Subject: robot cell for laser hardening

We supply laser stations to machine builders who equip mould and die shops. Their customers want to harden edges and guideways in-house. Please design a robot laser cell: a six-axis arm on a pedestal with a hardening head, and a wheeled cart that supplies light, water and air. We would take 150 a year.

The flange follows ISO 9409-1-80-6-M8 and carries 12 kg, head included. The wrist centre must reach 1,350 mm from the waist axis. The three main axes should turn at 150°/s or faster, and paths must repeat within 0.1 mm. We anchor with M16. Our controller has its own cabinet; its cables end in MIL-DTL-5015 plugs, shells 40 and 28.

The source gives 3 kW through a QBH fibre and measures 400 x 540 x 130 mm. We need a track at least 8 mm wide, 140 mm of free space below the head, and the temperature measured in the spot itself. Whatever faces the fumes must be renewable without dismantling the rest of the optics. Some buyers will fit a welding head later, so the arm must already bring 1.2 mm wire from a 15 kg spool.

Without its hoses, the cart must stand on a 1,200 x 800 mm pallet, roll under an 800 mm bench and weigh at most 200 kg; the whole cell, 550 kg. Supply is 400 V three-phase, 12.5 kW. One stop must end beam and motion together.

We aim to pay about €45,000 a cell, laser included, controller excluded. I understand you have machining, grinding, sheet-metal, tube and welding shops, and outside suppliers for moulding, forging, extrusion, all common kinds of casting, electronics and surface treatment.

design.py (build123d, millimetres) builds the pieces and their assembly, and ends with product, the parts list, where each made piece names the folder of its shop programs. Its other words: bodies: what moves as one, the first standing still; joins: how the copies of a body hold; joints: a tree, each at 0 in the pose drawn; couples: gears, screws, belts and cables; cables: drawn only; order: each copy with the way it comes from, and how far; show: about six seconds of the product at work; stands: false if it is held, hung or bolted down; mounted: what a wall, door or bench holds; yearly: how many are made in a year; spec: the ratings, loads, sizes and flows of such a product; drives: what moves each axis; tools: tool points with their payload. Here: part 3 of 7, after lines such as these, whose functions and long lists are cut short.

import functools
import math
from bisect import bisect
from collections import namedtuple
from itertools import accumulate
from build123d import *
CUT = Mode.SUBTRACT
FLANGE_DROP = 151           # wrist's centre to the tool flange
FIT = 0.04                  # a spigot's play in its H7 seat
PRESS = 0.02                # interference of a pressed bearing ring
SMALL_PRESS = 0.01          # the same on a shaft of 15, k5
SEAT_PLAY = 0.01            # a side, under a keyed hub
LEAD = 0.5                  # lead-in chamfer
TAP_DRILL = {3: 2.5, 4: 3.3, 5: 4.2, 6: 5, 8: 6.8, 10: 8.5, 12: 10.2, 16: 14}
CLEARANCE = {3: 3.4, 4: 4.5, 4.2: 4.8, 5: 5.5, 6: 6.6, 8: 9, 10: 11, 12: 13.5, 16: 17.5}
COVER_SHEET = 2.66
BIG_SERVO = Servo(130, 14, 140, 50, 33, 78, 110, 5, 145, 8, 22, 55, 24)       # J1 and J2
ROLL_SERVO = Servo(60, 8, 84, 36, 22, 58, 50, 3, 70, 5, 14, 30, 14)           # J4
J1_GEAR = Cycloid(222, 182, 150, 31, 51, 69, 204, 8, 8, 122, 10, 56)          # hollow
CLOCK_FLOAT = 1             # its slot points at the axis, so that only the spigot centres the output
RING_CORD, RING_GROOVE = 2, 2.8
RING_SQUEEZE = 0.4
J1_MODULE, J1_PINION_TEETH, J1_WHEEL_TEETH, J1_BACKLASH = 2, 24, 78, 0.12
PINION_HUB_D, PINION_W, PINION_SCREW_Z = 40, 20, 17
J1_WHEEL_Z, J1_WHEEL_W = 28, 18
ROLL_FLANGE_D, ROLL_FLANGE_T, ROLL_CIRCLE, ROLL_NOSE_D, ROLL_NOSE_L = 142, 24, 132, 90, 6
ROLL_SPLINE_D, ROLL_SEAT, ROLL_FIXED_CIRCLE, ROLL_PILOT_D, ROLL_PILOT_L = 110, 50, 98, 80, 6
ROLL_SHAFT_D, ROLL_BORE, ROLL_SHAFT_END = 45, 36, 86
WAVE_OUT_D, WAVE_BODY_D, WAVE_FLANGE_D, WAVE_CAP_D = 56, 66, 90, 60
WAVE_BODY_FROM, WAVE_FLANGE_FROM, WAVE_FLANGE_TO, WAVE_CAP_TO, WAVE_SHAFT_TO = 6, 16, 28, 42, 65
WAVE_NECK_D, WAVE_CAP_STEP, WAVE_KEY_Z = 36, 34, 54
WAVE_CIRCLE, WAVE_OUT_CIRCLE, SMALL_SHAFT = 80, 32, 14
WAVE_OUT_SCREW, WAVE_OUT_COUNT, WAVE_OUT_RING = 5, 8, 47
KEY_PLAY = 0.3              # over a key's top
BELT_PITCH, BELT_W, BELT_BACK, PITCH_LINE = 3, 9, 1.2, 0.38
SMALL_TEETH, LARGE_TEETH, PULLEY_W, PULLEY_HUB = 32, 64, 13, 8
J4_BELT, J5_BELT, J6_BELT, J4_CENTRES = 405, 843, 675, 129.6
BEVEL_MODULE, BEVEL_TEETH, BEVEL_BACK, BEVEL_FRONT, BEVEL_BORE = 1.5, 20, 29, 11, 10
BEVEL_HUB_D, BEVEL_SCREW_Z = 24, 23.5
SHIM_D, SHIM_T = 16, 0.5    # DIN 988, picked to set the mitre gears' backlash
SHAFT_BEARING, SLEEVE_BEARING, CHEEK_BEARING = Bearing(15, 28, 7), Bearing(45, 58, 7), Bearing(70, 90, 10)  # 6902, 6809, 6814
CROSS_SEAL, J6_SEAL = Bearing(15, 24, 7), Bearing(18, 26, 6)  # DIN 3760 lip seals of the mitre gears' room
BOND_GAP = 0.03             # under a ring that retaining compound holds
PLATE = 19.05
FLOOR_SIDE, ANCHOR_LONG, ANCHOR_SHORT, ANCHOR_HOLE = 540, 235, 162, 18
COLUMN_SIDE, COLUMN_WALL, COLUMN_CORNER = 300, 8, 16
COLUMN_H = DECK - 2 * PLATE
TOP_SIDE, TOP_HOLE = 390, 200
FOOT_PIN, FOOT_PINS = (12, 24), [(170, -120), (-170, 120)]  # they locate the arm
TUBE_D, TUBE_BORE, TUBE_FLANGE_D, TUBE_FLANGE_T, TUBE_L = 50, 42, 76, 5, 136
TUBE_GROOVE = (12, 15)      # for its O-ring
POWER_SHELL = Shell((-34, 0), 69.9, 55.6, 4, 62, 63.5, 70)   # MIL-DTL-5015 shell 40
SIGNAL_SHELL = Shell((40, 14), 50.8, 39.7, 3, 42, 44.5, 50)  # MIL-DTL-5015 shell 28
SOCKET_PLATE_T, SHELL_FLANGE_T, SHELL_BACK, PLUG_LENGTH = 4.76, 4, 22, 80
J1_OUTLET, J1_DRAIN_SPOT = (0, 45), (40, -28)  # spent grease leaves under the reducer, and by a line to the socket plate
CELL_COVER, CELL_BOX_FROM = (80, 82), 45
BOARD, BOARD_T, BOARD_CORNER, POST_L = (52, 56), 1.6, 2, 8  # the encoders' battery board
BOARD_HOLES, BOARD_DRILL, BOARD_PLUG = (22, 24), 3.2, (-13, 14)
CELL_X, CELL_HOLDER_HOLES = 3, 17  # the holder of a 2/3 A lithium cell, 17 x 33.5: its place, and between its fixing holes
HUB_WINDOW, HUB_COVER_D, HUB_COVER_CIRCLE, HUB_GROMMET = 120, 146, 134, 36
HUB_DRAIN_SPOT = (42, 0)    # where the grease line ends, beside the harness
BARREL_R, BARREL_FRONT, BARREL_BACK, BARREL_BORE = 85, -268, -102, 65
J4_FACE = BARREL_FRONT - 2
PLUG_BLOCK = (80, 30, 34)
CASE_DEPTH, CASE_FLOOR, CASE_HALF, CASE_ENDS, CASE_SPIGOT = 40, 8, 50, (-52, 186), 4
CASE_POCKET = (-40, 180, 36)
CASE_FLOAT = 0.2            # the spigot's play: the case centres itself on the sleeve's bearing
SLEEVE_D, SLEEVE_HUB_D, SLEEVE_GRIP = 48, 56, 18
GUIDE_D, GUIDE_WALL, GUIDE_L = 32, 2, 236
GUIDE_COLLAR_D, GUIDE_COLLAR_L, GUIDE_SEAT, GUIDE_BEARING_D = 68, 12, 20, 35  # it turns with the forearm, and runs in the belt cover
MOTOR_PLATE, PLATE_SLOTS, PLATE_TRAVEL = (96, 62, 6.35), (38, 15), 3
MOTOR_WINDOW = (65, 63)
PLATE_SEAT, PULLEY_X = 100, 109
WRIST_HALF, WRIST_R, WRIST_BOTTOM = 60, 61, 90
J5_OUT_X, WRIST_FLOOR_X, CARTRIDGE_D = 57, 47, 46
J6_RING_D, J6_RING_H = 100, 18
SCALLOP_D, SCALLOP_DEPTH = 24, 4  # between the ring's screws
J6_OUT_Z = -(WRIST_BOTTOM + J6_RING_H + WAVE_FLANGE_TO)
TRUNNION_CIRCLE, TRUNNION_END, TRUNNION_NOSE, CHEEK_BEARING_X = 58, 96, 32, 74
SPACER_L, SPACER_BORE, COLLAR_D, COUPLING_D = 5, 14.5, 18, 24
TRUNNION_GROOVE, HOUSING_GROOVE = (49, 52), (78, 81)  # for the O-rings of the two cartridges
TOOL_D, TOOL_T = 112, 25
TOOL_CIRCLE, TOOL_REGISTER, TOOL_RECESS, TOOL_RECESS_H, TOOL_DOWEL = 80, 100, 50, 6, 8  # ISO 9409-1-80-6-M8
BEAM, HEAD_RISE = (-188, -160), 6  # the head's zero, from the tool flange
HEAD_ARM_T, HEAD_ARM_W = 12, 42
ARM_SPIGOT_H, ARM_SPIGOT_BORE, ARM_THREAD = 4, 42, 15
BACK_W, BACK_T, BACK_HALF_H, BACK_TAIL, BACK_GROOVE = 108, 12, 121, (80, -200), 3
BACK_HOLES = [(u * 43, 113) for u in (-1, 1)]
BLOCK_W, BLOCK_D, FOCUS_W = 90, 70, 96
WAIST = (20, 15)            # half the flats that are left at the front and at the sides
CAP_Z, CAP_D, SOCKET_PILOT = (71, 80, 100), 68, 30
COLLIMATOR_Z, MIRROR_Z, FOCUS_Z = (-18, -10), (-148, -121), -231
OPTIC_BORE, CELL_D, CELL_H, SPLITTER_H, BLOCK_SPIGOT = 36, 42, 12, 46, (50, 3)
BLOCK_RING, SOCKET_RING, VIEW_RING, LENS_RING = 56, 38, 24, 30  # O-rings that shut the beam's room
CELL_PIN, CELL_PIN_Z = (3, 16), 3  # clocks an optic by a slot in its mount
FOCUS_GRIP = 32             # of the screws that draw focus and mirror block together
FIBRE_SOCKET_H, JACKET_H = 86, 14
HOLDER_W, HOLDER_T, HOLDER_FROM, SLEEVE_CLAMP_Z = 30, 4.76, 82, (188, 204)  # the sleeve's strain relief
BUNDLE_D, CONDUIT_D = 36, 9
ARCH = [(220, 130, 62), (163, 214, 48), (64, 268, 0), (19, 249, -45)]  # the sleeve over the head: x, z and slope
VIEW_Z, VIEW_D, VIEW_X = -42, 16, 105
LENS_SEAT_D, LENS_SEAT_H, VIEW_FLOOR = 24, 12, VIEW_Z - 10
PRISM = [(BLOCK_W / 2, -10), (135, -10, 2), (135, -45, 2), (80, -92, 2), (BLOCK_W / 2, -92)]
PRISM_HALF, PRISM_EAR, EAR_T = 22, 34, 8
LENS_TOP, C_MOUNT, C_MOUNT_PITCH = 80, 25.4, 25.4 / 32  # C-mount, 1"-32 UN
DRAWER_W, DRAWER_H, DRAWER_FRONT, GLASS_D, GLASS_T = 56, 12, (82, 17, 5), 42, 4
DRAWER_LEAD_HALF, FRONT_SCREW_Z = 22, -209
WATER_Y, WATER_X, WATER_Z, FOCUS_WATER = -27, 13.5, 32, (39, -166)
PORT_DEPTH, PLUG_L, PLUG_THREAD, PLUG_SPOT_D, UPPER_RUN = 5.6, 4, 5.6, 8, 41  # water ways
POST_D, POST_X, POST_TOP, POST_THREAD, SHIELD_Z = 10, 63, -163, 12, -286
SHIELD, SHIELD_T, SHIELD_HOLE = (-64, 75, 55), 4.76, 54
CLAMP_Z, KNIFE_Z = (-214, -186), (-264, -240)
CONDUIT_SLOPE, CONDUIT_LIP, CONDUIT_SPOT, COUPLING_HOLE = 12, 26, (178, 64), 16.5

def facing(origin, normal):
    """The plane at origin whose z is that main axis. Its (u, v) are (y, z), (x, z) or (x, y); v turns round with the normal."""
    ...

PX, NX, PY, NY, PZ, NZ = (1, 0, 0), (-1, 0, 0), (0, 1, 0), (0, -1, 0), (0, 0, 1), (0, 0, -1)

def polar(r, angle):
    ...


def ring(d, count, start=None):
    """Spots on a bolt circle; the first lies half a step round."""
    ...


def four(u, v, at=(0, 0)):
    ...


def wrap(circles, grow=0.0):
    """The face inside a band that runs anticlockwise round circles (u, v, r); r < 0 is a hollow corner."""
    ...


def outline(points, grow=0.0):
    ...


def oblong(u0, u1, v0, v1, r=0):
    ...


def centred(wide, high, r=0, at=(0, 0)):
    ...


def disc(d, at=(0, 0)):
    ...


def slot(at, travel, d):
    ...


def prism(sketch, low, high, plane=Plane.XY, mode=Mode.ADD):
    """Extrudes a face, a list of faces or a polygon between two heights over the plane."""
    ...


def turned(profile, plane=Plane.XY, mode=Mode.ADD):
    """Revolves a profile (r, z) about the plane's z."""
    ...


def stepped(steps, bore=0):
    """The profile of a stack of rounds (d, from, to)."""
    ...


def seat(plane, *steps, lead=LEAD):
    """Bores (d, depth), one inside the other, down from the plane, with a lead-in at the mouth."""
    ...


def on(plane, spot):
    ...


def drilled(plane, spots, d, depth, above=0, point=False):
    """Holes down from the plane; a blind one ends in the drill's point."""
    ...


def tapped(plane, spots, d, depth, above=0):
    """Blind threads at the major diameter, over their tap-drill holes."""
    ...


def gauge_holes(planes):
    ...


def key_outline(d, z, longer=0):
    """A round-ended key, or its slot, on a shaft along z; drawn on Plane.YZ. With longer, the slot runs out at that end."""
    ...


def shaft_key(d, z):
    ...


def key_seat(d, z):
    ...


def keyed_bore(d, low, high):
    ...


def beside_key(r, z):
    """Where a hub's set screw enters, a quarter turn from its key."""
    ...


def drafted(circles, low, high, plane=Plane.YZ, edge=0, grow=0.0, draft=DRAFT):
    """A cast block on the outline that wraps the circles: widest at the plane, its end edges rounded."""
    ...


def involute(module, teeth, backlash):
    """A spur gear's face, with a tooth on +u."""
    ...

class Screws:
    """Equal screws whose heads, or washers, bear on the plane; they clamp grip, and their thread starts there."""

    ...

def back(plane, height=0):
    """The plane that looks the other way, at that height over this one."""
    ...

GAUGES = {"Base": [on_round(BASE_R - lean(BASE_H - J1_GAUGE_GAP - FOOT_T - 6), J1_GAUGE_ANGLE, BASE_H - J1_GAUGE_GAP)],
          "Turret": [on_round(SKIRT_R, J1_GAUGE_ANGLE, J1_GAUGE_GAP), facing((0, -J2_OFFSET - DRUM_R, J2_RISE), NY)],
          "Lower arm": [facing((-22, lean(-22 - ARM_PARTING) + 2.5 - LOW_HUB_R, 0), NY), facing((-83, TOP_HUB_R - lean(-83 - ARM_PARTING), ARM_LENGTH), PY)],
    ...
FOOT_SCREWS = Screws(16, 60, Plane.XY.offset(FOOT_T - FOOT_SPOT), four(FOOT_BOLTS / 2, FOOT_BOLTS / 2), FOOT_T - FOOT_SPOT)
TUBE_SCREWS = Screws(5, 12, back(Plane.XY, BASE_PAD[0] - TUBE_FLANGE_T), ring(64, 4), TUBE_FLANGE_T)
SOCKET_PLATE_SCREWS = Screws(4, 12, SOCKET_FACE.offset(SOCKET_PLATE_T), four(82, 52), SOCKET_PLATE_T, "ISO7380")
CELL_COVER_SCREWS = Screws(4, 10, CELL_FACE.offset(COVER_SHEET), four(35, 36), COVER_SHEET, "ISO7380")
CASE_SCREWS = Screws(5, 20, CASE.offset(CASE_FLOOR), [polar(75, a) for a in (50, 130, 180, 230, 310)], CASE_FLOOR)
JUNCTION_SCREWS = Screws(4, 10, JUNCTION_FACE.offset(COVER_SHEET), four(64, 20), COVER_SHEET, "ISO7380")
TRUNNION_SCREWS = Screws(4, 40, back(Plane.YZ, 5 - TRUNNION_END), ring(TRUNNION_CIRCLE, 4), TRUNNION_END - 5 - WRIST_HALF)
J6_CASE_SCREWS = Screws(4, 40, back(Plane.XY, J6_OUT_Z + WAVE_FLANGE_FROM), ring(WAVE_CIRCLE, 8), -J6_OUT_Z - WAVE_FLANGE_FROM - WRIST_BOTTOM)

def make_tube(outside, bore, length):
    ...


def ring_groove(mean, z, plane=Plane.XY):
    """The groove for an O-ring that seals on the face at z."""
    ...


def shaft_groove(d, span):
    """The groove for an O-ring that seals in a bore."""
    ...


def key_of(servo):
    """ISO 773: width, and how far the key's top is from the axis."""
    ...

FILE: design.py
def make_centre_gear():
    """The hollow input of the J1 reducer, in the reducer's frame; a gap faces +y."""
    low = J1_GEAR.flange_to + J1_WHEEL_Z
    with BuildPart() as gear:
        turned(stepped([(76, 39, 45), (70, 45, low)]))
        prism(Rot(0, 0, 90 + 180 / J1_WHEEL_TEETH) * involute(J1_MODULE, J1_WHEEL_TEETH, J1_BACKLASH), low, low + J1_WHEEL_W)
        prism(disc(J1_GEAR.bore), 0, 100, mode=CUT)
    return gear.part


def make_j1_pinion():
    """In its motor's frame."""
    wide, top = key_of(BIG_SERVO)
    with BuildPart() as pinion:
        turned(stepped([(PINION_HUB_D, BIG_SERVO.pilot + 1, BIG_SERVO.shaft_l - PINION_W)]))
        prism(involute(J1_MODULE, J1_PINION_TEETH, J1_BACKLASH), BIG_SERVO.shaft_l - PINION_W, BIG_SERVO.shaft_l)
        seat(back(Plane.XY, BIG_SERVO.pilot + 1), (BIG_SERVO.shaft, BIG_SERVO.shaft_l))
        prism(oblong(0, top + KEY_PLAY, -wide / 2, wide / 2), 0, BIG_SERVO.shaft_l, mode=CUT)
        drilled(facing((PINION_HUB_D / 2, 0, PINION_SCREW_Z), PX), [(0, 0)], 5, 8)
    return pinion.part


def make_wave_case():
    with BuildPart() as case:
        turned(stepped([(WAVE_BODY_D - FIT, WAVE_BODY_FROM, WAVE_FLANGE_FROM), (WAVE_FLANGE_D, WAVE_FLANGE_FROM, WAVE_FLANGE_TO),
                        (WAVE_CAP_D - FIT, WAVE_FLANGE_TO, WAVE_CAP_STEP), (WAVE_NECK_D, WAVE_CAP_STEP, WAVE_CAP_TO)]))
        turned(stepped([(WAVE_OUT_D + 0.1, 0, 8.9), (WAVE_OUT_D + 4.1, 8.9, 13.1), (WAVE_OUT_D - 3.9, 13.1, 29), (SMALL_SHAFT + 3.1, 29, WAVE_CAP_TO)]), mode=CUT)
        drilled(Plane.XY.offset(WAVE_FLANGE_TO), ring(WAVE_CIRCLE, 8), CLEARANCE[4], WAVE_FLANGE_TO - WAVE_FLANGE_FROM)
    return case.part


def make_wave_output(sealed=False):
    """Output flange, crossed-roller race and flexspline cup."""
    with BuildPart() as output:
        turned(stepped([(WAVE_OUT_D - FIT, 0, 9), (WAVE_OUT_D + 4, 9, 13), (WAVE_OUT_D - 4, 13, 28.5)]))
        prism(disc(WAVE_OUT_D - 6), 16, 29, mode=CUT)
        drilled(back(Plane.XY), ring(WAVE_OUT_CIRCLE, WAVE_OUT_COUNT), WAVE_OUT_SCREW, 12)
        if sealed:
            ring_groove(WAVE_OUT_RING, 0, back(Plane.XY))
    return output.part


def make_wave_generator():
    with BuildPart() as generator:
        turned(stepped([(SMALL_SHAFT, 16.1, 21), (WAVE_OUT_D - 6.2, 21, 28.9), (SMALL_SHAFT + 3, 28.9, WAVE_CAP_TO + 1), (SMALL_SHAFT, WAVE_CAP_TO + 1, WAVE_SHAFT_TO)]))
        shaft_key(SMALL_SHAFT, WAVE_KEY_Z)
    return generator.part


def make_roll_flexspline():
    with BuildPart() as flexspline:
        turned(stepped([(ROLL_NOSE_D - FIT, -ROLL_NOSE_L, 0), (ROLL_FLANGE_D, 0, ROLL_FLANGE_T)]))
        turned(stepped([(ROLL_SHAFT_D + 0.1, -ROLL_NOSE_L, 8), (104.1, 8, 11.9), (110.1, 11.9, 18.1), (104.1, 18.1, ROLL_FLANGE_T)]), mode=CUT)
        turned(stepped([(82, 8, 46)], 80))
        drilled(Plane.XY.offset(ROLL_FLANGE_T), ring(ROLL_CIRCLE, 8), CLEARANCE[5], ROLL_FLANGE_T)
    return flexspline.part


def make_roll_spline():
    with BuildPart() as spline:
        turned(stepped([(104, 9, 12), (110, 12, 18), (104, 18, ROLL_FLANGE_T + 1), (ROLL_SPLINE_D, ROLL_FLANGE_T + 1, ROLL_SEAT),
                        (ROLL_PILOT_D - FIT, ROLL_SEAT, ROLL_SEAT + ROLL_PILOT_L)]))
        turned(stepped([(82.1, 0, 46.1), (ROLL_SHAFT_D + 0.1, 46.1, 60)]), mode=CUT)
        drilled(Plane.XY.offset(ROLL_SEAT), ring(ROLL_FIXED_CIRCLE, 8), 5, 14)
    return spline.part


def make_roll_generator():
    with BuildPart() as generator:
        turned(stepped([(ROLL_SHAFT_D, -4, 8.1), (ROLL_SHAFT_D + 6, 8.1, 32), (79.8, 32, 46), (ROLL_SHAFT_D, 46, ROLL_SHAFT_END)], ROLL_BORE))
        shaft_key(ROLL_SHAFT_D, ROLL_SHAFT_END - SLEEVE_GRIP / 2 - 1)
    return generator.part


# ======================================================================== Belts and bevels
def pulley_r(teeth):
    return teeth * BELT_PITCH / math.tau - PITCH_LINE


@functools.cache
def make_pulley(teeth, bore, hub, screw, flanges=(True, True)):
    """A driven pulley has no flange toward its cover, so that the belt slips on there."""
    r, (low, high) = pulley_r(teeth), (1.5 * flanges[0], PULLEY_W - 1.5 * flanges[1])
    with BuildPart() as pulley:
        prism(disc(2 * r), low, high)
        prism([disc(1.7, spot) for spot in ring(2 * r - 0.7, teeth)], low, high, mode=CUT)
        turned(stepped([(2 * r + 5, 0, low)] * flanges[0] + [(hub - 1, low, high)] + [(2 * r + 5, high, PULLEY_W)] * flanges[1] + [(hub, PULLEY_W,
            PULLEY_W + PULLEY_HUB)]))
        keyed_bore(bore, 0, PULLEY_W + PULLEY_HUB)
        drilled(beside_key(hub / 2, PULLEY_W + PULLEY_HUB / 2), [(0, 0)], screw, (hub - bore) / 2 + 1)
    return pulley.part

def make_belt(first, far, second):
    """Round a pulley at the origin and one at far."""
    wheels = [(0, 0, pulley_r(first)), (*far, pulley_r(second))]
    with BuildPart() as belt:
        prism(wrap(wheels, BELT_BACK), 0, BELT_W)
        prism(wrap(wheels, 0.01), 0, BELT_W, mode=CUT)
    return belt.part


def make_bevel():
    """A mitre gear with its apex at the origin. Its spiral teeth are drawn straight"""
    pitch, m = BEVEL_MODULE * BEVEL_TEETH / 2, BEVEL_MODULE
    flank = [(-1.55 * m, 1.02 * m), (-0.6 * m, 0.9 * m), (0, 0.73 * m), (0.5 * m, 0.53 * m), (m, 0.27 * m)]
    heel = [Vector(pitch + h / math.sqrt(2), side * w, pitch - h / math.sqrt(2)) for side in (1, -1) for h, w in flank[::side]]
    tooth = Solid.make_loft([Wire.make_polygon([p * f for p in heel]) for f in (1, 0.72)], ruled=True)
    with BuildPart() as bevel:
        turned([(0, 11.4), (9.5, 11.4), (14, 16.8), (BEVEL_HUB_D / 2, 19), (BEVEL_HUB_D / 2, BEVEL_BACK - 1), (COLLAR_D / 2, BEVEL_BACK - 1),
                (COLLAR_D / 2, BEVEL_BACK - SHIM_T), (0, BEVEL_BACK - SHIM_T)])
        add([Rot(0, 0, 360 * (k + 0.25) / BEVEL_TEETH) * tooth for k in range(BEVEL_TEETH)])
        keyed_bore(BEVEL_BORE, 0, BEVEL_BACK)
        drilled(beside_key(BEVEL_HUB_D / 2, BEVEL_SCREW_Z), [(0, 0)], 4, BEVEL_HUB_D / 2)
    return bevel.part


# ======================================================================== Pedestal and base fittings
ANCHORS = four(ANCHOR_LONG, ANCHOR_SHORT) + four(ANCHOR_SHORT, ANCHOR_LONG)


def make_floor_plate():
    with BuildPart() as plate:
        prism(centred(FLOOR_SIDE, FLOOR_SIDE, 20), 0, PLATE)
        drilled(Plane.XY.offset(PLATE), ANCHORS, ANCHOR_HOLE, PLATE)
    return plate.part


def make_column():
    with BuildPart() as column:
        prism(centred(COLUMN_SIDE, COLUMN_SIDE, COLUMN_CORNER), 0, COLUMN_H)
        prism(outline(centred(COLUMN_SIDE, COLUMN_SIDE, COLUMN_CORNER), -COLUMN_WALL), 0, COLUMN_H, mode=CUT)
    return column.part


def make_top_plate():
    """Its top face is z = 0."""
    with BuildPart() as plate:
        prism(centred(TOP_SIDE, TOP_SIDE, 20), -PLATE, 0)
        prism(disc(TOP_HOLE), -PLATE, 0, mode=CUT)
        FOOT_SCREWS.tap(through=PLATE)
        drilled(Plane.XY, FOOT_PINS, FOOT_PIN[0], PLATE)
    return plate.part


TUBE_PROFILE = [(TUBE_BORE / 2 + 1.5, 0), (TUBE_FLANGE_D / 2, 0), (TUBE_FLANGE_D / 2, TUBE_FLANGE_T), (TUBE_D / 2 - FIT / 2, TUBE_FLANGE_T),
                (TUBE_D / 2 - FIT / 2, TUBE_L - 2.5),
                (TUBE_D / 2 - 1.2, TUBE_L), (TUBE_BORE / 2 + 1, TUBE_L), (TUBE_BORE / 2, TUBE_L - 1), (TUBE_BORE / 2, 1.5)]


def make_guide_tube():
    with BuildPart() as tube:
        turned(TUBE_PROFILE)
        shaft_groove(TUBE_D, TUBE_GROOVE)
        drilled(back(Plane.XY), TUBE_SCREWS.spots, CLEARANCE[5], TUBE_FLANGE_T)
    return tube.part


def lid(face, screws, holes=(), t=COVER_SHEET):
    """A flat cover with its screws' holes."""
    with BuildPart() as cover:
        prism(face, 0, t)
        prism([disc(CLEARANCE[screws.d], spot) for spot in screws.spots] + list(holes), 0, t, mode=CUT)
    return cover.part


SOCKET_SCREWS = {shell: Screws(shell.screw, 10, Plane.XY.offset(SOCKET_PLATE_T + SHELL_FLANGE_T), four(shell.holes / 2, shell.holes / 2, shell.at), SHELL_FLANGE_T)
                 for shell in (POWER_SHELL, SIGNAL_SHELL)}


def make_socket_plate():
    cutouts = [disc(shell.cutout, shell.at) for shell in SOCKET_SCREWS] + [disc(COUPLING_HOLE, J1_DRAIN_SPOT)]
    return lid(outline(centred(180, 118, 8)), SOCKET_PLATE_SCREWS, cutouts + [disc(s.d, spot) for s in SOCKET_SCREWS.values() for spot in s.spots], SOCKET_PLATE_T)


def make_socket(shell):
    """A flanged circular socket with its plug on it."""
    with BuildPart() as socket:
        prism(centred(shell.flange, shell.flange, 4), 0, SHELL_FLANGE_T)
        turned(stepped([(shell.cutout - 1, -SHELL_BACK, 0), (shell.thread, 0, 14), (shell.nut, 14, 34), (shell.cutout - 4, 34, 64), (0.6 * shell.cutout, 64, PLUG_LENGTH)]))
        drilled(Plane.XY.offset(SHELL_FLANGE_T), four(shell.holes / 2, shell.holes / 2), CLEARANCE[shell.screw], SHELL_FLANGE_T)
    return socket.part


BOARD_SCREWS = Screws(3, 6, back(Plane.XY, -POST_L + COVER_SHEET - BOARD_T), four(*BOARD_HOLES), BOARD_T)


def make_cell_cover():
    return lid(outline(centred(*CELL_COVER, 4)), CELL_COVER_SCREWS, [disc(4.2, spot) for spot in BOARD_SCREWS.spots])


def make_battery_board():
    with BuildPart() as board:
        prism(centred(*BOARD, BOARD_CORNER), 0, BOARD_T)
        drilled(Plane.XY.offset(BOARD_T), BOARD_SCREWS.spots + [(CELL_X, v * CELL_HOLDER_HOLES / 2) for v in (-1, 1)], BOARD_DRILL, BOARD_T)
    return board.part


def make_hub_cover():
    with BuildPart() as cover:
        prism(disc(HUB_COVER_D), 0, COVER_SHEET)
        prism([disc(CLEARANCE[4], spot) for spot in ring(HUB_COVER_CIRCLE, 4)] + [disc(HUB_GROMMET), disc(COUPLING_HOLE, HUB_DRAIN_SPOT)], 0, COVER_SHEET, mode=CUT)
    return cover.part


PLUG_BLOCK_SCREWS = Screws(4, 12, Plane.XY.offset(COVER_SHEET), [(-30, 0), (30, 0)], COVER_SHEET, "ISO7380")


def make_junction_cover():
    return lid(outline(centred(142, 62, 6)), JUNCTION_SCREWS, [disc(CLEARANCE[4], spot) for spot in PLUG_BLOCK_SCREWS.spots])


def make_plug_block():
    with BuildPart() as block:
        prism(centred(*PLUG_BLOCK[:2], 2), -PLUG_BLOCK[2], 0)
        prism([outline(centred(10, 20, at=(u, 0))) for u in range(-30, 31, 15)], -PLUG_BLOCK[2], 6 - PLUG_BLOCK[2], mode=CUT)
        drilled(Plane.XY, PLUG_BLOCK_SCREWS.spots, 4, 12)
    return block.part


# ======================================================================== Forearm roll drive; z = 0 is the barrel's back face
CASE_BOX = oblong(*CASE_ENDS, -CASE_HALF, CASE_HALF, 12)
CASE_ROOM = oblong(*CASE_POCKET[:2], -CASE_POCKET[2], CASE_POCKET[2], 9)
CASE_FOOT = wrap([(0, 0, BARREL_R - 1), (math.sqrt((BARREL_R + 9) ** 2 - (CASE_HALF + 10) ** 2), -CASE_HALF - 10, -10), (CASE_ENDS[1] - 12, 12 - CASE_HALF, 12),
                  (CASE_ENDS[1] - 12, CASE_HALF - 12, 12),
                  (math.sqrt((BARREL_R + 9) ** 2 - (CASE_HALF + 10) ** 2), CASE_HALF + 10, -10)])
CASE_COVER_SCREWS = Screws(4, 10, Plane.XY.offset(CASE_DEPTH + COVER_SHEET), [(u, v * (CASE_HALF - 7)) for u in (-38, 67, 172) for v in (1, -1)], COVER_SHEET, "ISO7380")
J4_PLATE_SCREWS = Screws(5, 14, Plane.XY.offset(CASE_FLOOR + MOTOR_PLATE[2]), four(*PLATE_SLOTS, (J4_CENTRES, 0)), MOTOR_PLATE[2], "ISO7380")
SMALL_MOTOR_SCREWS = Screws(5, 14, back(Plane.XY, -ROLL_SERVO.flange), ring(ROLL_SERVO.circle, 4), ROLL_SERVO.flange)
J4_PULLEY_Z = CASE_FLOOR + PULLEY_X - PLATE_SEAT


def make_belt_case():
    with BuildPart() as case:
        prism(CASE_FOOT, 0, CASE_FLOOR)
        prism(CASE_BOX, CASE_FLOOR, CASE_DEPTH)
        prism(disc(2 * BARREL_BORE + 4 - CASE_FLOAT), -CASE_SPIGOT, 0)
        prism(CASE_ROOM, CASE_FLOOR, CASE_DEPTH, mode=CUT)
        prism(centred(*MOTOR_WINDOW, 5, (J4_CENTRES, 0)), 0, CASE_FLOOR, mode=CUT)
        seat(back(Plane.XY, -CASE_SPIGOT), (SLEEVE_BEARING.outside, CASE_FLOOR + CASE_SPIGOT))  # slides over the bearing's floating outer ring
        drilled(Plane.XY.offset(CASE_FLOOR), CASE_SCREWS.spots, CLEARANCE[5], CASE_FLOOR)
        J4_PLATE_SCREWS.tap(through=CASE_FLOOR)
        CASE_COVER_SCREWS.tap()
    return case.part


def make_belt_cover():
    return lid(outline(CASE_BOX), CASE_COVER_SCREWS, [disc(GUIDE_BEARING_D)])


def make_wrist_cable_tube():
    return make_tube(GUIDE_D, GUIDE_D - 2 * GUIDE_WALL, GUIDE_L)


GUIDE_COLLAR_PROFILE = [((GUIDE_D + 2 * BOND_GAP) / 2, 0), (GUIDE_COLLAR_D / 2 - LEAD, 0), (GUIDE_COLLAR_D / 2 + PRESS, 2 * LEAD), (GUIDE_COLLAR_D / 2 + PRESS, GUIDE_COLLAR_L),
                        (GUIDE_D / 2 + LEAD, GUIDE_COLLAR_L), ((GUIDE_D + 2 * BOND_GAP) / 2, GUIDE_COLLAR_L - LEAD)]


def make_tube_collar():
    with BuildPart() as collar:
        turned(GUIDE_COLLAR_PROFILE)
    return collar.part


def make_tube_bearing():
    """A clip bearing for sheet; its flange lies on z = 0."""
    with BuildPart() as clip:
        turned(stepped([(GUIDE_BEARING_D + 1, -COVER_SHEET - 1, -COVER_SHEET), (GUIDE_BEARING_D, -COVER_SHEET, 0), (GUIDE_BEARING_D + 6, 0, 1.5)], GUIDE_D + 0.4))
    return clip.part


def make_tube_bush():
    bore = GUIDE_D - 2 * GUIDE_WALL
    with BuildPart() as bush:
        turned([(bore / 2 - 2, -8), (bore / 2 - 0.5, -8), (bore / 2 + 0.02, -7), (bore / 2 + 0.02, 0), (GUIDE_D / 2, 0), (GUIDE_D / 2, 2, 1), (bore / 2 - 2, 2, 1.5)])
    return bush.part


SLEEVE_FROM, SLEEVE_TO = J4_FACE + ROLL_SHAFT_END - SLEEVE_GRIP - BARREL_BACK, J4_PULLEY_Z + PULLEY_W + PULLEY_HUB
SLEEVE_SHOULDER, SLEEVE_SCREW_Z = CASE_FLOOR - SLEEVE_BEARING.width, SLEEVE_FROM + SLEEVE_GRIP / 2
SLEEVE_PROFILE = [(ROLL_SHAFT_D / 2 + LEAD, SLEEVE_FROM), (SLEEVE_HUB_D / 2, SLEEVE_FROM), (SLEEVE_HUB_D / 2, SLEEVE_FROM + SLEEVE_GRIP + 5),
                  (SLEEVE_D / 2, SLEEVE_FROM + SLEEVE_GRIP + 9),
                  (SLEEVE_D / 2, SLEEVE_SHOULDER), (SLEEVE_BEARING.bore / 2 + PRESS / 2, SLEEVE_SHOULDER), (SLEEVE_BEARING.bore / 2 + PRESS / 2, CASE_FLOOR + 1),
                  (SLEEVE_BEARING.bore / 2 - SEAT_PLAY, CASE_FLOOR + 2),
                  (SLEEVE_BEARING.bore / 2 - SEAT_PLAY, SLEEVE_TO - LEAD), (SLEEVE_BEARING.bore / 2 - LEAD, SLEEVE_TO), (ROLL_BORE / 2, SLEEVE_TO),
                  (ROLL_BORE / 2, SLEEVE_FROM + SLEEVE_GRIP), (ROLL_SHAFT_D / 2, SLEEVE_FROM + SLEEVE_GRIP), (ROLL_SHAFT_D / 2, SLEEVE_FROM + LEAD)]


SLEEVE_KEY_Z = SLEEVE_TO - 11
SLEEVE_SLOT = key_outline(ROLL_SHAFT_D, SLEEVE_SCREW_Z, -8)  # takes the wave generator's key


def make_roll_sleeve():
    with BuildPart() as sleeve:
        turned(SLEEVE_PROFILE)
        key_seat(SLEEVE_BEARING.bore, SLEEVE_KEY_Z)
        prism(SLEEVE_SLOT, ROLL_SHAFT_D / 2 - 1, SLEEVE_HUB_D, Plane.YZ, CUT)
        drilled(beside_key(SLEEVE_HUB_D / 2, SLEEVE_SCREW_Z), [(0, 0)], 5, 8)
    return sleeve.part


def make_motor_plate():
    with BuildPart() as plate:
        prism(centred(*MOTOR_PLATE[:2], 7), 0, MOTOR_PLATE[2])
        prism([slot(spot, PLATE_TRAVEL, CLEARANCE[5]) for spot in four(*PLATE_SLOTS)] + [disc(ROLL_SERVO.spigot)], 0, MOTOR_PLATE[2], mode=CUT)
        SMALL_MOTOR_SCREWS.tap(through=MOTOR_PLATE[2])
    return plate.part


# ======================================================================== Wrist drive: z runs outward from the wrist's centre
CHEEK_BEARING_END = CHEEK_BEARING_X + CHEEK_BEARING.width
# No bearing is tight on both rings: inner rings are pressed on the bench, and outer rings slide in.
SEAT_R, JOURNAL_R, CHEEK_JOURNAL_R = (SHAFT_BEARING.outside + BOND_GAP) / 2, (SHAFT_BEARING.bore + SMALL_PRESS) / 2, (CHEEK_BEARING.bore + PRESS) / 2
JOURNAL_END = TRUNNION_NOSE + SHAFT_BEARING.width  # beyond it the cross shaft slips through its bearings
TRUNNION_BORE, CROSS_SEAL_FROM = 22, TRUNNION_END - SHAFT_BEARING.width - 1 - CROSS_SEAL.width
TRUNNION_PROFILE = [(SEAT_R + LEAD, TRUNNION_NOSE), (CARTRIDGE_D / 2 - 1, TRUNNION_NOSE), (CARTRIDGE_D / 2 - FIT / 2, TRUNNION_NOSE + 1),
                    (CARTRIDGE_D / 2 - FIT / 2, WRIST_HALF), (CHEEK_BEARING.bore / 2 - 0.2, WRIST_HALF), (CHEEK_BEARING.bore / 2 - 0.2, CHEEK_BEARING_X - 2),
                    (CHEEK_JOURNAL_R, CHEEK_BEARING_X - 1), (CHEEK_JOURNAL_R, CHEEK_BEARING_END), (CHEEK_BEARING.bore / 2 + 2.5, CHEEK_BEARING_END),
                    (CHEEK_BEARING.bore / 2 + 2.5, TRUNNION_END), (SEAT_R + LEAD, TRUNNION_END), (SEAT_R, TRUNNION_END - LEAD),
                    (SEAT_R, TRUNNION_END - SHAFT_BEARING.width), (CROSS_SEAL.outside / 2, TRUNNION_END - SHAFT_BEARING.width), (CROSS_SEAL.outside / 2, CROSS_SEAL_FROM),
                    (TRUNNION_BORE / 2, CROSS_SEAL_FROM), (TRUNNION_BORE / 2, JOURNAL_END), (SEAT_R, JOURNAL_END), (SEAT_R, TRUNNION_NOSE + LEAD)]
TRUNNION_HOLES = Screws(4, 40, Plane.XY.offset(TRUNNION_END - 5), TRUNNION_SCREWS.spots, TRUNNION_SCREWS.grip)
SHAFT_END, GEAR_SEAT_FROM = PULLEY_X + PULLEY_W, BEVEL_FRONT + 1
GEAR_KEY_Z, PULLEY_KEY_Z = BEVEL_BACK - 8, SHAFT_END - 11
GEAR_SEAT = [(0, GEAR_SEAT_FROM), (BEVEL_BORE / 2 - LEAD, GEAR_SEAT_FROM), (BEVEL_BORE / 2 - SEAT_PLAY, GEAR_SEAT_FROM + LEAD), (BEVEL_BORE / 2 - SEAT_PLAY, BEVEL_BACK)]
CROSS_SHAFT_PROFILE = GEAR_SEAT + [(COLLAR_D / 2, BEVEL_BACK), (COLLAR_D / 2, TRUNNION_NOSE), (JOURNAL_R, TRUNNION_NOSE), (JOURNAL_R, JOURNAL_END),
                                   (SHAFT_BEARING.bore / 2 - 0.015, JOURNAL_END + 1), (SHAFT_BEARING.bore / 2 - 0.015, TRUNNION_END - 1),
                                   (SMALL_SHAFT / 2 - SEAT_PLAY, TRUNNION_END - 0.5),
                                   (SMALL_SHAFT / 2 - SEAT_PLAY, SHAFT_END - LEAD), (SMALL_SHAFT / 2 - LEAD, SHAFT_END), (0, SHAFT_END)]
J6_BEARING_END, COUPLING_END = BEVEL_BACK + SHAFT_BEARING.width, -J6_OUT_Z - WAVE_CAP_TO - 1
COUPLING_FLOOR, COUPLING_SCREW_Z, COUPLING_DRILL = -J6_OUT_Z - WAVE_SHAFT_TO - 1, COUPLING_END - 10, SMALL_SHAFT - 0.5
J6_SHAFT_PROFILE = GEAR_SEAT + [(SHAFT_BEARING.bore / 2 - LEAD, BEVEL_BACK), (JOURNAL_R, BEVEL_BACK + LEAD), (JOURNAL_R, J6_BEARING_END), (COLLAR_D / 2, J6_BEARING_END),
                                (COLLAR_D / 2, COUPLING_FLOOR - 12),
                                (COUPLING_D / 2, COUPLING_FLOOR - 9), (COUPLING_D / 2, COUPLING_END), (SMALL_SHAFT / 2, COUPLING_END), (SMALL_SHAFT / 2, COUPLING_FLOOR),
                                (COUPLING_DRILL / 2, COUPLING_FLOOR), (COUPLING_DRILL / 2, COUPLING_FLOOR - 1), (0, COUPLING_FLOOR - 1 - 0.3 * COUPLING_DRILL)]
COUPLING_SLOT = key_outline(SMALL_SHAFT, -J6_OUT_Z - WAVE_KEY_Z - 1, 10)  # takes the wave generator's key
J6_RING_END, J6_SEAL_FROM = WRIST_BOTTOM + J6_RING_H, J6_BEARING_END + 4
SCALLOPS = ring(J6_RING_D + SCALLOP_D - 2 * SCALLOP_DEPTH, 8, 0)
J6_HOUSING_PROFILE = [(SEAT_R + LEAD, BEVEL_BACK), (CARTRIDGE_D / 2 - 1, BEVEL_BACK), (CARTRIDGE_D / 2 - FIT / 2, BEVEL_BACK + 1),
                      (CARTRIDGE_D / 2 - FIT / 2, WRIST_BOTTOM), (J6_RING_D / 2, WRIST_BOTTOM),
                      (J6_RING_D / 2, J6_RING_END - 1), (J6_RING_D / 2 - 1, J6_RING_END), (WAVE_CAP_D / 2 + LEAD, J6_RING_END), (WAVE_CAP_D / 2, J6_RING_END - LEAD),
                      (WAVE_CAP_D / 2, J6_RING_END - 7), (WAVE_NECK_D / 2 + 1, J6_RING_END - 7),
                      (WAVE_NECK_D / 2 + 1, COUPLING_END), (J6_SEAL.outside / 2, COUPLING_END), (J6_SEAL.outside / 2, J6_SEAL_FROM), (COUPLING_D / 2, J6_SEAL_FROM),
                      (COUPLING_D / 2, J6_BEARING_END), (SEAT_R, J6_BEARING_END), (SEAT_R, BEVEL_BACK + LEAD)]


def make_trunnion():
    with BuildPart() as trunnion:
        turned(TRUNNION_PROFILE)
        shaft_groove(CARTRIDGE_D, TRUNNION_GROOVE)
        TRUNNION_HOLES.clear(sunk=5)
    return trunnion.part


def make_cross_shaft():
    with BuildPart() as shaft:
        turned(CROSS_SHAFT_PROFILE)
        key_seat(BEVEL_BORE, GEAR_KEY_Z)
        key_seat(SMALL_SHAFT, PULLEY_KEY_Z)
    return shaft.part


def make_spacer():
    return make_tube(COLLAR_D, SPACER_BORE, SPACER_L)


def make_j6_shaft():
    with BuildPart() as shaft:
        turned(J6_SHAFT_PROFILE)
        key_seat(BEVEL_BORE, GEAR_KEY_Z)
        prism(COUPLING_SLOT, SMALL_SHAFT / 2 - 1, COUPLING_D, Plane.YZ, CUT)
        drilled(beside_key(COUPLING_D / 2, COUPLING_SCREW_Z), [(0, 0)], 4, 7)
    return shaft.part


def make_j6_housing():
    with BuildPart() as housing:
        turned(J6_HOUSING_PROFILE)
        drilled(Plane.XY.offset(J6_RING_END), J6_CASE_SCREWS.spots, CLEARANCE[4], J6_RING_H)
        drilled(Plane.XY.offset(J6_RING_END), SCALLOPS, SCALLOP_D, J6_RING_H)
        shaft_groove(CARTRIDGE_D, HOUSING_GROOVE)
        gauge_holes(GAUGES["J6 housing"])
    return housing.part


# The tool flange's face is z = 0, and it lies above that.
TOOL_SEAT = FLANGE_DROP + J6_OUT_Z
TOOL_PROFILE = [(6, TOOL_RECESS_H), (TOOL_RECESS / 2, TOOL_RECESS_H), (TOOL_RECESS / 2, LEAD), (TOOL_RECESS / 2 + LEAD, 0), (TOOL_REGISTER / 2 - LEAD, 0),
                ((TOOL_REGISTER - FIT) / 2, LEAD), ((TOOL_REGISTER - FIT) / 2, TOOL_RECESS_H), (TOOL_D / 2 - 1, TOOL_RECESS_H), (TOOL_D / 2, TOOL_RECESS_H + 1),
                (TOOL_D / 2, TOOL_T - 1), (TOOL_D / 2 - 1, TOOL_T),
                (WAVE_BODY_D / 2 + 1, TOOL_T), (WAVE_BODY_D / 2 + 1, TOOL_SEAT + 4), (WAVE_OUT_D / 2 + LEAD, TOOL_SEAT + 4), (WAVE_OUT_D / 2, TOOL_SEAT + 4 - LEAD),
                (WAVE_OUT_D / 2, TOOL_SEAT), (6, TOOL_SEAT)]
TOOL_SUNK = WAVE_OUT_SCREW + 0.5  # the heads stay under the recess's floor
J6_OUT_SCREWS = Screws(WAVE_OUT_SCREW, 12, back(Plane.XY, TOOL_RECESS_H + TOOL_SUNK), ring(WAVE_OUT_CIRCLE, WAVE_OUT_COUNT), TOOL_SEAT - TOOL_RECESS_H - TOOL_SUNK)
TOOL_SCREWS = Screws(8, 20, back(Plane.XY, 4.5 - HEAD_ARM_T), ring(TOOL_CIRCLE, 6), HEAD_ARM_T - 4.5, "ISO7380")
TOOL_DOWEL_AT = (TOOL_CIRCLE / 2, 0)
TOOL_DOWEL_SLOT = slot(TOOL_DOWEL_AT, CLOCK_FLOAT, TOOL_DOWEL)  # in the head arm


def make_tool_flange():
    with BuildPart() as flange:
        turned(TOOL_PROFILE)
        J6_OUT_SCREWS.clear(sunk=TOOL_SUNK)
        TOOL_SCREWS.tap(through=TOOL_T)
        drilled(back(Plane.XY), [TOOL_DOWEL_AT], TOOL_DOWEL, TOOL_T)
        gauge_holes(GAUGES["Tool flange"])
    return flange.part


# ======================================================================== Laser head: its blocks lie about the beam
BACK_Y = BLOCK_D / 2
BACK_FACE = facing((0, BACK_Y + BACK_T, 0), PY)             # v points down
FRONT_FACE = facing((0, -BLOCK_D / 2, 0), NY)
SIDE_FACE = facing((BLOCK_W / 2, 0, 0), PX)
OCTAGON = [(u * a, v * b, 2) for a, b, way in ((1, 1, 1), (-1, 1, -1), (-1, -1, 1), (1, -1, -1)) for u, v in ((BLOCK_W / 2, WAIST[1]), (WAIST[0], BLOCK_D / 2))[::way]]
BLOCK = centred(BLOCK_W, BLOCK_D, 2)
FOCUS_BLOCK = centred(FOCUS_W, BLOCK_D, 2)
BLOCK_SCREWS = {name: Screws(5, 20, BACK_FACE, [(u, -z) for u in (-reach, reach) for z in heights], BACK_T)
                for name, reach, heights in (("collimator", 14, (8, 54)), ("mirror", 30, (-34, -104)), ("focus", 30, (-184,)))}
HEAD_ARM_SCREWS = Screws(5, 16, facing((0, BACK_Y + 5.5, -HEAD_RISE - HEAD_ARM_T / 2), NY), [(u, 0) for u in (-42, -14, 14, 42)], BACK_T - BACK_GROOVE - 5.5)
CAP_SCREWS = Screws(4, 16, Plane.XY.offset(CAP_Z[1]), four(39, 9), CAP_Z[1] - CAP_Z[0])
SOCKET_FLANGE_SCREWS = Screws(4, 12, Plane.XY.offset(CAP_Z[2] + 4), ring(56, 4), 4)
COLLIMATOR_SCREWS = Screws(4, 16, Plane.XY.offset(COLLIMATOR_Z[1]), four(39, 29), COLLIMATOR_Z[1] - COLLIMATOR_Z[0])
PRISM_SCREWS = Screws(4, 16, SIDE_FACE.offset(EAR_T), [(y, z) for y in (-28, 28) for z in (-44, -84)], EAR_T)
SOLE_SCREWS = Screws(4, 10, back(Plane.XY, FOCUS_Z - COVER_SHEET), four(41, 22), COVER_SHEET, "ISO7380")
DRAWER_Z = FOCUS_Z + DRAWER_H / 2
DRAWER_SCREWS = Screws(3, 10, FRONT_FACE.offset(DRAWER_FRONT[2]), [(u, DRAWER_Z + 3) for u in (-34, 34)], DRAWER_FRONT[2])
CLAMP_SCREWS = Screws(5, 20, facing((FOCUS_W / 2 + 10, 0, sum(CLAMP_Z) / 2), PX), [(-18.5, 0), (18.5, 0)], 10)
SHIELD_SCREW = Screws(5, 14, back(Plane.XY, SHIELD_Z - SHIELD_T), [(POST_X, 0)], SHIELD_T, "ISO7380")
FOCUS_SCREWS = Screws(4, 40, back(Plane.XY, MIRROR_Z[0] - FOCUS_GRIP), [(-38, 0), (38, 0)], FOCUS_GRIP)
FOCUS_SUNK = MIRROR_Z[0] - FOCUS_GRIP - FOCUS_Z
FRONT_SCREW = Screws(4, 8, FRONT_FACE, [(0, FRONT_SCREW_Z)], 0, "ISO7380")
HOLDER_SCREWS = Screws(5, 16, BACK_FACE.offset(HOLDER_T), [(0, -HOLDER_FROM - 10), (0, -HOLDER_FROM - 28)], HOLDER_T)
SLEEVE_CLAMP_SCREWS = Screws(5, 16, BACK_FACE.offset(HOLDER_T), [(u, -sum(SLEEVE_CLAMP_Z) / 2) for u in (-8, 8)], HOLDER_T)
# From the fibre down: collimating lens, homogeniser, beam splitter, focusing lens. The camera looks past the homogeniser.
COLLIMATING_Z, HOMOGENISER_Z, SPLITTER_Z, FOCUSING_Z = (top - BLOCK_SPIGOT[1] - 0.05 - high for top, high in (
    (CAP_Z[0], CELL_H), (CAP_Z[0], 2 * CELL_H), (COLLIMATOR_Z[0], SPLITTER_H), (MIRROR_Z[0], CELL_H)))
PIN_FACES = {"Collimator block": facing((0, BACK_Y, HOMOGENISER_Z + CELL_PIN_Z), PY), "Mirror block": facing((0, BACK_Y, SPLITTER_Z + CELL_PIN_Z), PY),
             "Prism housing": facing((VIEW_X, PRISM_HALF, VIEW_FLOOR + CELL_PIN_Z), PY)}
VIEW_FACE, LENS_FACE = on(SIDE_FACE, (0, VIEW_Z)), facing((VIEW_X, 0, PRISM[0][1]), PZ)
JACKET_FACE = facing((0, 1 - BLOCK_D / 2, JACKET_H / 2), NY)  # on the fibre socket
JACKET_PORTS = [(u, 0) for u in (-WATER_X, WATER_X)]
ARCH_PLANES = [Plane(origin=(x, 0, z), x_dir=NY, z_dir=(-polar(1, slope)[0], 0, polar(1, slope)[1])) for x, z, slope in ARCH]
COLLIMATOR_PORTS = [(u, WATER_Z) for u in (-WATER_X, WATER_X)]
FOCUS_PORTS = [(u, FOCUS_WATER[1]) for u in (-FOCUS_WATER[0], FOCUS_WATER[0])]
CROSS_WAY = [facing((side * FOCUS_W / 2, WATER_Y, FOCUS_WATER[1]), (side, 0, 0)) for side in (1, -1)]
UPPER_WAY = facing((24, WATER_Y, WATER_Z), PX)
HEAD_ARM_EDGE = BEAM[1] + BACK_Y + BACK_T - BACK_GROOVE
HEAD_ARM = [(0, 0, TOOL_D / 2), (-170, 100, -130), (BEAM[0] - BACK_W / 2 + 8, HEAD_ARM_EDGE + HEAD_ARM_W - 8, 8), (BEAM[0] - BACK_W / 2 + 1, HEAD_ARM_EDGE + 1, 1),
            (BEAM[0] + BACK_W / 2 + 10, HEAD_ARM_EDGE + 30, 30)]
BACK_PLATE = [(-BACK_W / 2, BACK_HALF_H, 2), (-BACK_W / 2, -BACK_HALF_H, 2), (-BACK_TAIL[0] / 2, -BACK_HALF_H, 7), (-BACK_TAIL[0] / 2, BACK_TAIL[1], 2),
              (BACK_TAIL[0] / 2, BACK_TAIL[1], 2),
              (BACK_TAIL[0] / 2, -BACK_HALF_H, 7), (BACK_W / 2, -BACK_HALF_H, 2), (BACK_W / 2, BACK_HALF_H, 2)]
BACK_SLOT = oblong(-BACK_W / 2 - 8, BACK_W / 2 + 8, HEAD_RISE - 0.05, HEAD_RISE + HEAD_ARM_T + 0.05)


def make_head_arm():
    """In the tool flange's frame."""
    with BuildPart() as arm:
        prism(wrap(HEAD_ARM), -HEAD_ARM_T, 0)
        prism(disc(TOOL_RECESS - FIT), 0, ARM_SPIGOT_H)
        prism(disc(ARM_SPIGOT_BORE), -HEAD_ARM_T, ARM_SPIGOT_H, mode=CUT)
        TOOL_SCREWS.clear(sunk=4.5)
        prism(TOOL_DOWEL_SLOT, -HEAD_ARM_T, 0, mode=CUT)
        tapped(ARM_EDGE, HEAD_ARM_SCREWS.spots, 5, ARM_THREAD)
    return arm.part


ARM_EDGE = facing((BEAM[0], HEAD_ARM_EDGE, -HEAD_ARM_T / 2), NY)

def make_back_plate():
    with BuildPart() as plate:
        prism(BACK_PLATE, -BACK_Y - BACK_T, -BACK_Y, facing((0, 0, 0), NY))
        prism(BACK_SLOT, -BACK_GROOVE, 0, BACK_FACE, CUT)
        HEAD_ARM_SCREWS.clear(sunk=5.5)
        for screws in BLOCK_SCREWS.values():
            screws.clear()
        HOLDER_SCREWS.tap(through=BACK_T)
        drilled(facing((0, BACK_Y, 0), NY), BACK_HOLES, CLEARANCE[6], BACK_T)
    return plate.part


def make_sleeve_holder():
    with BuildPart() as holder:
        prism(oblong(-HOLDER_W / 2, HOLDER_W / 2, -SLEEVE_CLAMP_Z[1], -HOLDER_FROM, 3), 0, HOLDER_T, BACK_FACE)
        HOLDER_SCREWS.clear()
        SLEEVE_CLAMP_SCREWS.clear()
    return holder.part


def make_sleeve_clamp():
    """Its two halves are one solid"""
    with BuildPart() as clamp:
        prism(disc(BUNDLE_D + 10), *SLEEVE_CLAMP_Z)
        prism(oblong(-HOLDER_W / 2, HOLDER_W / 2, 0, BACK_Y + BACK_T), *SLEEVE_CLAMP_Z)
        prism(disc(BUNDLE_D), *SLEEVE_CLAMP_Z, mode=CUT)
        SLEEVE_CLAMP_SCREWS.tap(through=14)
    return clamp.part


def make_cable_tie():
    """Round the sleeve and the wire conduit."""
    held = [(0, 0, BUNDLE_D / 2), ((BUNDLE_D + CONDUIT_D) / 2, 0, CONDUIT_D / 2)]
    with BuildPart() as tie:
        prism(wrap(held, 1.2), -2.4, 2.4)
        prism(wrap(held), -2.4, 2.4, mode=CUT)
    return tie.part


def pin_hole(piece):
    drilled(PIN_FACES[piece], [(0, 0)], CELL_PIN[0], CELL_PIN[1])


def pin_slot(d):
    prism(oblong(-CELL_PIN[0] / 2 - 0.02, CELL_PIN[0] / 2 + 0.02, d / 2 - 2.5, d), 0, CELL_PIN_Z + 2, mode=CUT)


def spigot_under(z):
    prism(disc(BLOCK_SPIGOT[0] - FIT), z - BLOCK_SPIGOT[1], z)


def optic_steps(cell):
    return (BLOCK_SPIGOT[0], BLOCK_SPIGOT[1] + 0.3), (CELL_D, BLOCK_SPIGOT[1] + cell + 0.05)


def optic_seat(z, cell):
    """Takes the spigot of the block above, which shuts a lens cell in."""
    seat(Plane.XY.offset(z), *optic_steps(cell), (OPTIC_BORE, 150))
    ring_groove(BLOCK_RING, z)


def make_head_cap():
    with BuildPart() as cap:
        prism(BLOCK, *CAP_Z[:2])
        prism(disc(CAP_D), *CAP_Z[1:])
        spigot_under(CAP_Z[0])
        seat(Plane.XY.offset(CAP_Z[2]), (SOCKET_PILOT, 40))
        ring_groove(SOCKET_RING, CAP_Z[2])
        CAP_SCREWS.clear()
        SOCKET_FLANGE_SCREWS.tap()
    return cap.part


def make_collimator_block():
    with BuildPart() as block:
        prism(BLOCK, *COLLIMATOR_Z)
        prism(OCTAGON, COLLIMATOR_Z[1], CAP_Z[0])
        spigot_under(COLLIMATOR_Z[0])
        optic_seat(CAP_Z[0], 2 * CELL_H)
        pin_hole("Collimator block")
        drilled(UPPER_WAY, [(0, 0)], PLUG_SPOT_D, 0, above=15)
        drilled(UPPER_WAY, [(0, 0)], TAP_DRILL[6], UPPER_RUN, point=True)
        drilled(UPPER_WAY, [(0, 0)], 6, PLUG_THREAD)
        tapped(FRONT_FACE, COLLIMATOR_PORTS, 5, PORT_DEPTH)
        COLLIMATOR_SCREWS.clear()
        CAP_SCREWS.tap()
        BLOCK_SCREWS["collimator"].tap()
    return block.part


def make_mirror_block():
    with BuildPart() as block:
        prism(BLOCK, MIRROR_Z[1], COLLIMATOR_Z[0])
        prism(OCTAGON, *MIRROR_Z)
        spigot_under(MIRROR_Z[0])
        optic_seat(COLLIMATOR_Z[0], SPLITTER_H)
        pin_hole("Mirror block")
        drilled(SIDE_FACE, [(0, VIEW_Z)], VIEW_D, BLOCK_W / 2)
        ring_groove(VIEW_RING, 0, VIEW_FACE)
        for screws in (COLLIMATOR_SCREWS, FOCUS_SCREWS, PRISM_SCREWS, BLOCK_SCREWS["mirror"]):
            screws.tap()
    return block.part


def make_focus_block():
    with BuildPart() as block:
        prism(FOCUS_BLOCK, FOCUS_Z, MIRROR_Z[0])
        optic_seat(MIRROR_Z[0], CELL_H)
        prism(DRAWER_WAY, FOCUS_Z, FOCUS_Z + DRAWER_H, mode=CUT)
        # A lead-in takes the glass's O-ring under the block
        add(drafted([(u * DRAWER_LEAD_HALF, DRAWER_ROOF - 0.8, LEAD + 0.8) for u in (-1, 1)], -1, 0, FRONT_FACE, draft=45), mode=CUT)
        FOCUS_SCREWS.clear(sunk=FOCUS_SUNK)
        tapped(FRONT_FACE, FOCUS_PORTS, 5, PORT_DEPTH)
        drilled(CROSS_WAY[0], [(0, 0)], TAP_DRILL[6], FOCUS_W)
        for plane in CROSS_WAY:
            drilled(plane, [(0, 0)], 6, PLUG_THREAD)
        for screws in (SOLE_SCREWS, DRAWER_SCREWS, FRONT_SCREW, CLAMP_SCREWS, BLOCK_SCREWS["focus"]):
            screws.tap()
    return block.part


DRAWER_WAY = oblong(-DRAWER_W / 2, DRAWER_W / 2, -BLOCK_D / 2 - 10, DRAWER_W / 2, 7)
DRAWER_HALF = [(DRAWER_FRONT[0] / 2, -BLOCK_D / 2 - DRAWER_FRONT[2]), (DRAWER_FRONT[0] / 2, -BLOCK_D / 2), (DRAWER_W / 2 - 3, -BLOCK_D / 2, 2.5),
               (DRAWER_W / 2 - 3, -BLOCK_D / 2 + 7, 2.5), (DRAWER_W / 2 - 0.1, -BLOCK_D / 2 + 10), (DRAWER_W / 2 - 0.1, DRAWER_W / 2 - 1, 8)]
DRAWER_OUTLINE = DRAWER_HALF + [(-u, *rest) for u, *rest in DRAWER_HALF[::-1]]
DRAWER_PLATE = oblong(-DRAWER_FRONT[0] / 2, DRAWER_FRONT[0] / 2, -BLOCK_D / 2 - DRAWER_FRONT[2], -BLOCK_D / 2)
DRAWER_ROOF = FOCUS_Z + DRAWER_H
DRAWER_LOW, DRAWER_HIGH = FOCUS_Z + 0.1, DRAWER_ROOF - 0.1
GLASS_TOP = DRAWER_ROOF - RING_CORD + RING_SQUEEZE  # an O-ring between glass and block seals the bore and clamps the glass
GLASS_SEAT = DRAWER_HIGH - GLASS_TOP + GLASS_T


def make_glass_drawer():
    with BuildPart() as drawer:
        prism(DRAWER_OUTLINE, DRAWER_LOW, DRAWER_HIGH)
        prism(DRAWER_PLATE, DRAWER_LOW, DRAWER_LOW + DRAWER_FRONT[1])
        seat(Plane.XY.offset(DRAWER_HIGH), (GLASS_D, GLASS_SEAT), (OPTIC_BORE, DRAWER_H))
        DRAWER_SCREWS.clear()
    return drawer.part


def make_head_sole():
    return lid(outline(FOCUS_BLOCK), SOLE_SCREWS, [disc(OPTIC_BORE)])


PRISM_FACE = facing((0, 0, 0), NY)
PRISM_EAR_SKETCH = oblong(BLOCK_W / 2, BLOCK_W / 2 + EAR_T, PRISM[-1][1], PRISM[0][1])
LENS_SCREW = facing((PRISM[1][0], 0, PRISM[0][1] - LENS_SEAT_H / 2), PX)


def make_prism_housing():
    with BuildPart() as housing:
        prism(PRISM, -PRISM_HALF, PRISM_HALF, PRISM_FACE)
        prism(PRISM_EAR_SKETCH, -PRISM_EAR, PRISM_EAR, PRISM_FACE)
        seat(LENS_FACE, (LENS_SEAT_D, LENS_SEAT_H), (VIEW_D, PRISM[0][1] - VIEW_FLOOR))
        ring_groove(LENS_RING, 0, LENS_FACE)
        pin_hole("Prism housing")
        drilled(back(SIDE_FACE), [(0, -VIEW_Z)], VIEW_D - 2, VIEW_X - BLOCK_W / 2)
        drilled(LENS_SCREW, [(0, 0)], 5, PRISM[1][0] - VIEW_X)
        PRISM_SCREWS.clear()
    return housing.part


def make_pyrometer_lens():
    with BuildPart() as lens:
        turned(stepped([(LENS_SEAT_D - FIT, -LENS_SEAT_H + 0.5, 0), (36, 0, 22), (39, 22, 34), (36, 34, 58), (40, 58, 70), (30, 70, LENS_TOP),
                        (C_MOUNT, LENS_TOP, LENS_TOP + 4)]))
    return lens.part


def make_pyrometer():
    with BuildPart() as camera:
        prism(centred(60, 48, 5, (-4, 0)), 88, 136)
        prism(centred(62, 50, 5, (-4, 0)), LENS_TOP, 88)
        prism(disc(C_MOUNT), LENS_TOP, LENS_TOP + 6, mode=CUT)
        prism(centred(62, 50, 5, (-4, 0)), 136, 140)
        turned(stepped([(14, 140, 164)]))
        prism(disc(11, (0, 158)), -6, 36, Plane.YZ)
    return camera.part
